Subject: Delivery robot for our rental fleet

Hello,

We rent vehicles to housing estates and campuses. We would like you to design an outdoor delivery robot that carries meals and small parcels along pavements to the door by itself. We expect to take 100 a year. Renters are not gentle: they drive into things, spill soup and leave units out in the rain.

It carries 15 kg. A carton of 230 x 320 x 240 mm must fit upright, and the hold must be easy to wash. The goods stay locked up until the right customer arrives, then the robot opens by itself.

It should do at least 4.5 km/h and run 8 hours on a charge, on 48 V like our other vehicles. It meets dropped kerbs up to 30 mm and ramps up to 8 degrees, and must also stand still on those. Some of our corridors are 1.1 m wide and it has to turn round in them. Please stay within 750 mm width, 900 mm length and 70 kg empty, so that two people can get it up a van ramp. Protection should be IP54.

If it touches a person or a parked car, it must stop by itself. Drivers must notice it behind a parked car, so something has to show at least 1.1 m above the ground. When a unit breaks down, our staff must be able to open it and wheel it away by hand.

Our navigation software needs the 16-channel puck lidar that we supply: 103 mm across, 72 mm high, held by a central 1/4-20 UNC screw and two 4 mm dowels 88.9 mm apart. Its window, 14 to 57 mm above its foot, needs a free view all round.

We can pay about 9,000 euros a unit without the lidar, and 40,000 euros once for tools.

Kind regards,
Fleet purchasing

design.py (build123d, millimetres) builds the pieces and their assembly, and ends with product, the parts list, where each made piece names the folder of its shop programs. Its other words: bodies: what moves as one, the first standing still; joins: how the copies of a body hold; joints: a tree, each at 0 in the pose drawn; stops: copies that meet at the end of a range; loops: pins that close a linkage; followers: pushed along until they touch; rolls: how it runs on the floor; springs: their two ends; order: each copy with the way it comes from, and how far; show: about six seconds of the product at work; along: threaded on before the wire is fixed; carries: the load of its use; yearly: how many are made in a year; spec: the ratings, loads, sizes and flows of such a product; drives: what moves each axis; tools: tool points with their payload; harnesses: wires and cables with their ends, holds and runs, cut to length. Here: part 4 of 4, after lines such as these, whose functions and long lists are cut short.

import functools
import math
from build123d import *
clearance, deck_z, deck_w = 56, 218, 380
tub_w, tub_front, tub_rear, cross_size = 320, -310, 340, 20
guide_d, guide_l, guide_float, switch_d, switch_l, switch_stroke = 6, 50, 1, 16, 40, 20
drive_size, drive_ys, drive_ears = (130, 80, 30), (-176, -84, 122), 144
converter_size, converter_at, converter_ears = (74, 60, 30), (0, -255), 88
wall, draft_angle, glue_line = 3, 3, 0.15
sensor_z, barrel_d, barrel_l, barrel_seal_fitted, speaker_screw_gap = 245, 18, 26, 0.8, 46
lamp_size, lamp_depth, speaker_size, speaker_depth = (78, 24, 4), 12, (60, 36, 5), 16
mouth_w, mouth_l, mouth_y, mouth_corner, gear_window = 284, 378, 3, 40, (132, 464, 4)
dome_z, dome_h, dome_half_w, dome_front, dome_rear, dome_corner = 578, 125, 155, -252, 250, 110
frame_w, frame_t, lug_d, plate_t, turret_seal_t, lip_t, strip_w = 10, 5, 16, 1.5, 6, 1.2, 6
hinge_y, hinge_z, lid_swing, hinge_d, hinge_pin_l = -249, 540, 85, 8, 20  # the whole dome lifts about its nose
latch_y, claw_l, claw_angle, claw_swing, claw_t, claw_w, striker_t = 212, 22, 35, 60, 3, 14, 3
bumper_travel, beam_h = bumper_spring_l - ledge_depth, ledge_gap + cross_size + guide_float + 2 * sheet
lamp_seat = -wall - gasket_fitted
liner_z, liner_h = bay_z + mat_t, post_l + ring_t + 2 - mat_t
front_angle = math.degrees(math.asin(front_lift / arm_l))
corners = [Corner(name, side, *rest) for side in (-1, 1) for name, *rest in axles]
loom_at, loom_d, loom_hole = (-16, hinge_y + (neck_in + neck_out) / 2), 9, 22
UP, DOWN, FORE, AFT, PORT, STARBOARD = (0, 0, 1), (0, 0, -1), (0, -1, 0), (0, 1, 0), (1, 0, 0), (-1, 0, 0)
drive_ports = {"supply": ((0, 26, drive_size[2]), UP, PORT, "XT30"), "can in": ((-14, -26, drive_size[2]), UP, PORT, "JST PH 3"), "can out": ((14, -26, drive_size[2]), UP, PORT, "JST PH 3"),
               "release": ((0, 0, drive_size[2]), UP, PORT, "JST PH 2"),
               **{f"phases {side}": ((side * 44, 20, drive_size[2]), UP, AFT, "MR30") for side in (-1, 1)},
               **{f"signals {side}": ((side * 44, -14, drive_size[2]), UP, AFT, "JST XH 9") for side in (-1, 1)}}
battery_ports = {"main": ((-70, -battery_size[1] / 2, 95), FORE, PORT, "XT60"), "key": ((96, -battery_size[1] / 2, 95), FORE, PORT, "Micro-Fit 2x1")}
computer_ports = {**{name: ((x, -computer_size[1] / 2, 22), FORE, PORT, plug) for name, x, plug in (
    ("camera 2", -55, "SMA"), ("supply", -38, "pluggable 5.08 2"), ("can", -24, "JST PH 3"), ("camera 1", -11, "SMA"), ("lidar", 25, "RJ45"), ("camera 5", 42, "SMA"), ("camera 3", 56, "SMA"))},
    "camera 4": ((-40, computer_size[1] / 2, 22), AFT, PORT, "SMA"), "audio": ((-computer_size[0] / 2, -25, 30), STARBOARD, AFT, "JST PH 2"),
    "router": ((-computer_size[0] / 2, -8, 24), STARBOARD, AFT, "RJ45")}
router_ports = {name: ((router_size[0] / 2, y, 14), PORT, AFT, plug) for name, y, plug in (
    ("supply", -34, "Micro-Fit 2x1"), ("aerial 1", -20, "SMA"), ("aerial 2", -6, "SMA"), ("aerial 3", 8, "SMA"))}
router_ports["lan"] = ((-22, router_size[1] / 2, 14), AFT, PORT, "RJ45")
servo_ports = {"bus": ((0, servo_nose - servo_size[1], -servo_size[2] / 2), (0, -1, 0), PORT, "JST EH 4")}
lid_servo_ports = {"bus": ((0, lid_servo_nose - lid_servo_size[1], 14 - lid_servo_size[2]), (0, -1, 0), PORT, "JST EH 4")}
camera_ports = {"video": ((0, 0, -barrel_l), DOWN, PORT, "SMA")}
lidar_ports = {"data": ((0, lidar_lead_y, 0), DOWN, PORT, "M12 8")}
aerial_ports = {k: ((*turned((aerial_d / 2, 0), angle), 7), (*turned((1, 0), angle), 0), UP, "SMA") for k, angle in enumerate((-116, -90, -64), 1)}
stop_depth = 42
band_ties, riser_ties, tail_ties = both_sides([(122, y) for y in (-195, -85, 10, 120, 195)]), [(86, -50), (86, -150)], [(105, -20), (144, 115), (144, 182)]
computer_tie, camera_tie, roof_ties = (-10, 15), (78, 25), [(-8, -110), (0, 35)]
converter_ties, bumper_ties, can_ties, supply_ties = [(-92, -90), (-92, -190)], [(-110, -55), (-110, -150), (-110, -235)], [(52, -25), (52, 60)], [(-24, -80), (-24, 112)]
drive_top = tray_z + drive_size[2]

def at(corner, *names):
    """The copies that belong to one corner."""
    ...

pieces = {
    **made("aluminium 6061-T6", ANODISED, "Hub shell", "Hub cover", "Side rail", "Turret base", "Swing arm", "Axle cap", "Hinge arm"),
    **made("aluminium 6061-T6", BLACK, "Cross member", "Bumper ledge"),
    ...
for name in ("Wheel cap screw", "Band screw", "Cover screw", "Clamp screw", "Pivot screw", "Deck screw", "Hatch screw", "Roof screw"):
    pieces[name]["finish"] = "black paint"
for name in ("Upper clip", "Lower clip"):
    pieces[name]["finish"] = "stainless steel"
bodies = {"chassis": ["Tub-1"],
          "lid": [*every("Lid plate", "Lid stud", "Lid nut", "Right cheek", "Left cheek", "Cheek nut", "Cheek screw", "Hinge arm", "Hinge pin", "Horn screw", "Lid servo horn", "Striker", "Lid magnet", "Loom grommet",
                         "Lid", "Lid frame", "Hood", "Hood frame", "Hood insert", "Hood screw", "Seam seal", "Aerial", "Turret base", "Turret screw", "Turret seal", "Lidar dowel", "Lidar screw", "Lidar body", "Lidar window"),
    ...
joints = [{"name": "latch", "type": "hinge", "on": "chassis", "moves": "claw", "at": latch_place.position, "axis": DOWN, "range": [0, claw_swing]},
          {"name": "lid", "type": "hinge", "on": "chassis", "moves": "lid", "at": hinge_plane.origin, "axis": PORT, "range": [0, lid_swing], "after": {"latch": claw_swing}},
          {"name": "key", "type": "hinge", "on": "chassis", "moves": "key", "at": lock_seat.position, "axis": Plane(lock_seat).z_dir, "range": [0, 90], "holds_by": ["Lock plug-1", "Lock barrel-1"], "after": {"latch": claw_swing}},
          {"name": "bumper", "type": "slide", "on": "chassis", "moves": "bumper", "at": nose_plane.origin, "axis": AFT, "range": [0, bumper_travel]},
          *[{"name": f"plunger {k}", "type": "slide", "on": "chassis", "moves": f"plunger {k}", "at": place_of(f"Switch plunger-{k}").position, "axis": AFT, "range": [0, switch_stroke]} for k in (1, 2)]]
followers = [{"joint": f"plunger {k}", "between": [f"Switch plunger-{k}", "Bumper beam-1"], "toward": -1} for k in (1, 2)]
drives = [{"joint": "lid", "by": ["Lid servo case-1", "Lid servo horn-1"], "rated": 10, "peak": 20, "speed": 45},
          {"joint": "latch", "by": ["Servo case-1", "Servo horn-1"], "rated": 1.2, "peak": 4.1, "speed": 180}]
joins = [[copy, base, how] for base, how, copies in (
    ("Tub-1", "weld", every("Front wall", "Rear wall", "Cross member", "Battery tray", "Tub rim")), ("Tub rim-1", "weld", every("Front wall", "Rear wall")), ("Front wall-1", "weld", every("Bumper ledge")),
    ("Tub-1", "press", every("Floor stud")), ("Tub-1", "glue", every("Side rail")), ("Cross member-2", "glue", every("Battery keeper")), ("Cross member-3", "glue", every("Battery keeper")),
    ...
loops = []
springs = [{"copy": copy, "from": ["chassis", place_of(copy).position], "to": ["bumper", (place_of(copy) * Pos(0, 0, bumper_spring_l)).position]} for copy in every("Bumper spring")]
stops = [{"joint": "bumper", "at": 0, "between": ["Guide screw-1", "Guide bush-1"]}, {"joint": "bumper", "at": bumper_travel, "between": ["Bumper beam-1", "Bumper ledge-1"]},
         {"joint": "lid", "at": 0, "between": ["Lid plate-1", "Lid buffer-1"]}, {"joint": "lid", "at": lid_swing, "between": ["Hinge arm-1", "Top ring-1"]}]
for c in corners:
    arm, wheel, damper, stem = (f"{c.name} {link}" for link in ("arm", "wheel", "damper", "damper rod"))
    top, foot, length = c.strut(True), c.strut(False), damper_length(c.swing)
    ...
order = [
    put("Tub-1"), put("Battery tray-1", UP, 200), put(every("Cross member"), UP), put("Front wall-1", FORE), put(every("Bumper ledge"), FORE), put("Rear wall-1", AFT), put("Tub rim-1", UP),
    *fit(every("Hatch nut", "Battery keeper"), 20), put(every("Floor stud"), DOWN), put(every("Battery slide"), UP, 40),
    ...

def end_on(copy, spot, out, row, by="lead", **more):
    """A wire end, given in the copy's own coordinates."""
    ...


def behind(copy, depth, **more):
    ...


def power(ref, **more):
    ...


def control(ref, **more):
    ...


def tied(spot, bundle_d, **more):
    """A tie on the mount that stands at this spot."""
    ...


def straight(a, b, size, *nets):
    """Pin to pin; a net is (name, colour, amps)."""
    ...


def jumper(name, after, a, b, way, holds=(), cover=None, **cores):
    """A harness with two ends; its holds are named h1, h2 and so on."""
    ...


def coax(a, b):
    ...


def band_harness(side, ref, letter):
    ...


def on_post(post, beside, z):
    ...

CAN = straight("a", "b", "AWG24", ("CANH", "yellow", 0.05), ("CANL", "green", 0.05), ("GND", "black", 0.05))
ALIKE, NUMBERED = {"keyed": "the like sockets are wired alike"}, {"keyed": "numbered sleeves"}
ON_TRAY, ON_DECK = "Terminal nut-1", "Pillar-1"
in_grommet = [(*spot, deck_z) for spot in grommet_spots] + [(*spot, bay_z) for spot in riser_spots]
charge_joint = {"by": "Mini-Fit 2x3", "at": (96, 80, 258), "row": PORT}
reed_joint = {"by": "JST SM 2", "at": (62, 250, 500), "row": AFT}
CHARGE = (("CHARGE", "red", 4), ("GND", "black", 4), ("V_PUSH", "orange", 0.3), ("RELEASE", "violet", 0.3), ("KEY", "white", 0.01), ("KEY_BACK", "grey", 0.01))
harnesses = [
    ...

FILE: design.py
    *[jumper(f"Drive supply {k}", ON_TRAY, power(f"J{k + 2}", **ALIKE), end_on(f"Motor drive-{k}", *drive_ports["supply"], **ALIKE), way, [tied(spot, 6) for spot in ties], "twisted",
             wires=straight("a", "b", "AWG16 silicone", ("GND", "black", 7), (f"VM{k}", "red", 7)))
      for k, way, ties in ((1, [90, "h1", 90], supply_ties[:1]), (2, [70], []), (3, [145, "h1", 65], supply_ties[1:]))],
    {"name": "Brake release", "after": ON_TRAY, "ends": {"board": power("J11"), **{f"d{k}": end_on(f"Motor drive-{k}", *drive_ports["release"], **ALIKE) for k in (1, 2, 3)}},
     "holds": {f"t{k}": {"by": "tape", "on": f"Motor drive-{k}", "at": (x, drive_ys[k - 1] + y, drive_top + 1.6), "along": AFT} for k, x, y in ((2, 26, 0), (3, 0, -36))},
     "runs": [["board", 100, "t2", 130, "d1"], ["board", 80, "d2"], ["board", 140, "t3", 62, "d3"]],
     "wires": [[net, f"board.{2 * k - 2 + pin}", f"d{k}.{pin}", f"AWG24 {colour}", 0.1] for k in (1, 2, 3) for pin, (net, colour) in enumerate((("RELEASE", "violet"), ("GND", "black")), 1)]},
    jumper("Converter", ON_TRAY, power("J6"), end_on("Converter-1", (-converter_size[0] / 2, 20, 14), STARBOARD, AFT), [95, "h1", 103, "h2", 85], [tied(spot, 6) for spot in converter_ties],
           wires=straight("a", "b", "AWG18", ("VAUX", "red", 2), ("GND", "black", 2), ("VOUT", "yellow", 6), ("GND", "black", 6))),
    jumper("CAN middle", ON_TRAY, end_on("Motor drive-1", *drive_ports["can out"], **ALIKE), end_on("Motor drive-2", *drive_ports["can in"], **ALIKE), [125], cover="twisted", wires=CAN),
    jumper("CAN rear", ON_TRAY, end_on("Motor drive-2", *drive_ports["can out"], **ALIKE), end_on("Motor drive-3", *drive_ports["can out"]), [130, (24, -60, 102), "h1", 88, "h2", 80],
           [tied(spot, 3) for spot in can_ties], "twisted", wires=CAN),
    {"name": "Bumper", "after": "@power tray", "ends": {"board": power("J8"), **{f"s{k}": behind(f"Bumper switch-{k}", switch_l, by="spade 2.8", pitch=6) for k in (1, 2)}},
     "holds": {**{f"t{k}": tied(spot, 4) for k, spot in enumerate(bumper_ties, 1)}, **{f"wall{k}": {"by": "tape", "on": "Front wall-1", "at": (x, tub_front + 2, 110), "along": PORT} for k, x in ((1, -25), (2, 55))}},
     "runs": [["board", 90, (-112, -12, 96), "t1", 98, "t2", 88, "t3", 145, (-85, -295, 95), "wall1", 82, "wall2", 135, (110, -245, 130), "s2"], ["t2", 145, "s1"]],
     "wires": [[net, f"board.{k}", pin, "AWG22 yellow", 0.3] for k, (net, pin) in enumerate((("LOOP", "s1.1"), ("LOOP1", "s1.2"), ("LOOP1", "s2.1"), ("BUMP", "s2.2")), 1)]},
    jumper("Deck feed", "@power tray", power("J7"), control("J1", after="@deck"), [330, (-85, -70, 150), in_grommet[0], (-70, -122, 262)], cover="braid",
           wires=[*straight("a", "b", "AWG18", ("+12V", "yellow", 6), ("GND", "black", 6)), ["LOOP", "a.3", "b.3", "AWG22 orange", 0.3], ["COIL", "a.4", "b.4", "AWG22 brown", 0.25],
                  ["BUMP", "a.5", "b.5", "AWG22 white", 0.3], ["PRE_COIL", "a.6", "b.6", "AWG22 blue", 0.04]]),
    jumper("CAN front", "@power tray", end_on("Motor drive-1", *drive_ports["can in"], **ALIKE), control("J2", after="@deck"), [290, (-92, -136, deck_z), (-70, -138, 250)], cover="twisted", wires=CAN),
    {"name": "Charge lead", "after": "Battery-1",
     "ends": {"board": power("J10"), "pack": end_on("Battery-1", *battery_ports["key"]), "b": {**charge_joint, "out": AFT, "mates": "Key and socket.plug", "after": "@band"}},
     "holds": {"fork": {"at": (96, 120, 180), "along": (0, 1, 2)}},
     "runs": [["pack", 240, (125, 105, 135), (115, 62, 140), "fork"], ["board", 150, "fork"], {"via": ["fork", 105, in_grommet[1], "b"], "cover": "braid"}],
     "wires": [[net, pin, f"b.{k}", f"AWG20 {colour}", amps] for k, ((net, colour, amps), pin) in enumerate(zip(CHARGE, ("board.1", "board.2", "board.3", "board.4", "pack.1", "pack.2")), 1)]},
    {"name": "Key and socket", "after": "@band", "ends": {"plug": {**charge_joint, "out": FORE, "mates": "Charge lead.b"}, "socket": behind("Charge socket-1", barrel_l, by="solder", pitch=6),
                                                          "key": behind("Key switch-1", barrel_l, by="solder", pitch=3.5)},
     "runs": [["plug", 100, (115, 48, 258), "socket"], ["plug", 80, (112, 40, 252), "key"]],
     "wires": [[net, f"plug.{k}", pin, f"AWG20 {colour}", amps] for k, ((net, colour, amps), pin) in enumerate(zip(CHARGE, ("socket.1", "socket.2", "key.1", "key.2", "key.3", "key.4")), 1)]},
    {"name": "Computer", "after": ON_DECK, "ends": {"outlet": control("J4"), "inlet": end_on("Computer-1", *computer_ports["supply"]), "a": control("J3"), "b": end_on("Computer-1", *computer_ports["can"])},
     "holds": {"tie": tied(computer_tie, 5)}, "runs": [{"via": via, "cover": "twisted"} for via in (["outlet", 135, "tie", 70, "inlet"], ["a", 135, "tie", 72, "b"])],
     "wires": straight("outlet", "inlet", "AWG18", ("V_PC", "yellow", 3), ("GND", "black", 3)) + CAN},
    jumper("Router supply", ON_DECK, control("J5"), end_on("Router-1", *router_ports["supply"]), [65], wires=straight("a", "b", "AWG22", ("V_NET", "yellow", 0.5), ("GND", "black", 0.5))),
    jumper("Router data", ON_DECK, end_on("Router-1", *router_ports["lan"]), end_on("Computer-1", *computer_ports["router"]), [120, (-113, 96, 242)],
           cables=[{"kind": "Cat6 cable", "d": 3.8, "from": "a", "to": "b", "amps": 0.05}]),
    *[jumper(f"Camera {k}", "@band", end_on(f"Camera-{k}", *camera_ports["video"]), end_on("Computer-1", *computer_ports[f"camera {k}"], **NUMBERED), way, ties, cables=[coax("a", "b")])
      for k, way, ties in ((1, [315, (0, -100, 270)], []), (2, [115], []), (3, [115, "h1", 55], [tied(camera_tie, 3)]), (4, [75], []))],
    jumper("Speaker", "@band", behind("Speaker-1", speaker_depth - lamp_seat), end_on("Computer-1", *computer_ports["audio"]), [110], cover="twisted", wires=straight("a", "b", "AWG26", ("SOUND+", "red", 0.5), ("SOUND-", "black", 0.5))),
    band_harness(-1, "J8", "R"), band_harness(1, "J9", "L"),
    {"name": "Roof", "after": "@band",
     "ends": {"board": control("J6"), "data": end_on("Computer-1", *computer_ports["lidar"]), "video": end_on("Computer-1", *computer_ports["camera 5"], **NUMBERED),
              **{f"radio{k}": end_on("Router-1", *router_ports[f"aerial {k}"], **NUMBERED) for k in aerial_ports},
              **{f"aerial{k}": end_on("Aerial-1", *port, **NUMBERED, after="Aerial-1") for k, port in aerial_ports.items()},
              "camera": end_on("Camera-5", *camera_ports["video"], after="Camera-5"), "lidar": end_on("Lidar body-1", *lidar_ports["data"], after="@lid"), "servo": end_on("Lid servo case-1", *lid_servo_ports["bus"], after="@ring")},
     "holds": {"t1": tied(riser_ties[0], 9), "t2": tied(riser_ties[1], 9), "fork": {"at": (60, -205, 240), "along": (-1, -1, 1)}, "low": on_post("Post-3", -15.5, 360),
               "lid": {"by": "Loom grommet-1", "at": (*loom_at, dome_z + plate_t / 2), "along": UP, "after": "@lid"}, "t3": tied(roof_ties[0], 8, after="@lid"), "t4": tied(roof_ties[1], 6, after="Aerial-1")},
     "runs": [["data", 135, "t1"], ["video", 135, "t1"], *[[f"radio{k}", 110 + 5 * k, "t1"] for k in aerial_ports], ["t1", 103, "t2", 68, "fork"], ["board", 85, "fork"],
              {"via": ["fork", 140, in_grommet[2], "low", 310, (40, -215, 420), (-60, -212, 450), (-30, -205, 520), "lid"], "cover": "braid"},  # the loop in the nose pays out as the lid opens
              ["low", 145, "servo"], ["lid", 130, (-12, -160, 620), "t3", 120, "lidar"], ["lid", 200, (-10, -170, 645), (10, -135, 615), "camera"], ["t3", 148, "t4"], *[["t4", 78 if k % 2 else 68, f"aerial{k}"] for k in aerial_ports]],
     "wires": [["V_NET", "board.1", "lidar.1", "AWG24 red", 0.7], ["GND", "board.2", "lidar.2", "AWG24 black", 0.7], ["V_SERVO", "board.3", "servo.2", "AWG22 red", 2], ["GND", "board.4", "servo.1", "AWG22 black", 2],
               ["BUS_A", "board.5", "servo.3", "AWG24 white", 0.05], ["BUS_B", "board.6", "servo.4", "AWG24 blue", 0.05]],
     # The lidar's supply wires and its two data pairs share one jacket at the M12 plug
     "cables": [{"kind": "Cat6 flex cable", "d": 3.8, "from": "data", "to": "lidar", "amps": 0.05}, coax("video", "camera"), *[coax(f"radio{k}", f"aerial{k}") for k in aerial_ports]]},
    {"name": "Tail", "after": "@band",
     "ends": {"board": control("J7"), "servo": end_on("Servo case-1", *servo_ports["bus"], after="@ring"), "stop": behind("Stop button-1", stop_depth, by="ferrule", pitch=8, after="@ring"),
              "reed": {**reed_joint, "out": PORT, "mates": "Lid switch.b", "after": "@ring"}},
     "holds": {**{f"t{k}": tied(spot, 6) for k, spot in enumerate(tail_ties, 1)}, "low": on_post("Post-4", 13.2, 335), "high": on_post("Post-4", 13.2, 440)},
     "runs": [{"via": ["board", 130, "t1", 145, "t2", 70, "t3", 150, in_grommet[3], "low", 107, "high"], "cover": "braid"}, ["high", 95, "stop"], ["high", 98, (106, 244, 472), (95, 252, 497), "reed"], ["high", 135, (100, 214, 490), "servo"]],
     "wires": [["V_SERVO", "board.1", "servo.2", "AWG22 red", 1], ["GND", "board.2", "servo.1", "AWG22 black", 1], ["BUS_A", "board.3", "servo.3", "AWG24 white", 0.05], ["BUS_B", "board.4", "servo.4", "AWG24 blue", 0.05],
               ["V_LAMP", "board.5", "stop.1", "AWG22 orange", 0.3], ["LOOP", "board.6", "stop.2", "AWG22 yellow", 0.3], ["LID", "board.7", "reed.1", "AWG24 grey", 0.01], ["GND", "board.8", "reed.2", "AWG24 black", 0.01]]},
    jumper("Lid switch", "@ring", behind("Lid switch-1", 20), {**reed_joint, "out": STARBOARD, "mates": "Tail.reed"}, [62], wires=straight("a", "b", "AWG26", ("LID", "grey", 0.01), ("GND", "black", 0.01))),
]

front_wheels, front_arms = ([f"{c.name} {link}" for c in corners if c.way < 0] for link in ("wheel", "arm"))

product = {
    "name": "Six-wheeled outdoor delivery robot",
    "yearly": 100,
    "pieces": pieces, "bodies": bodies, "joins": joins, "joints": joints, "loops": loops, "springs": springs, "stops": stops, "followers": followers, "drives": drives, "order": order, "harnesses": harnesses,
    "rolls": {"along": FORE, "wheels": [[f"{c.name} wheel", *at(c, "Tyre")] for c in corners if c.way > 0]},
    "tools": [{"on": "Liner-1", "at": [0, mouth_y, liner_z + wall], "payload_kg": 15}],
    "carries": [{"on": ["Liner-1"], "newtons": 150}],
    "show": [{"light": True, "seconds": 0.3},
             {"move": {arm: -front_angle for arm in front_arms}, "seconds": 0.4},
             {"move": {"roll": 600, **{wheel: 344 for wheel in front_wheels}}, "seconds": 2},
             {"move": {arm: 6 for arm in front_arms}, "seconds": 0.4},
             {"move": {arm: -front_angle for arm in front_arms}, "seconds": 0.4},
             {"move": {"bumper": bumper_travel}, "seconds": 0.2},
             {"move": {"bumper": 0}, "seconds": 0.2},
             {"move": {"latch": claw_swing}, "seconds": 0.4},
             {"move": {"lid": lid_swing}, "seconds": 2},
             {"move": {"lid": 0}, "seconds": 2},
             {"move": {"latch": 0}, "seconds": 0.4}],
    # Run time: 1080 of the pack's 1200 Wh against 65 W of electronics, 14 of brakes, 6 of drives and 40 of traction.
    "spec": {"grams": 55000, "volts": 48, "run_hours": 8, "ip": 54, "size": [658, None, 1253]},
}
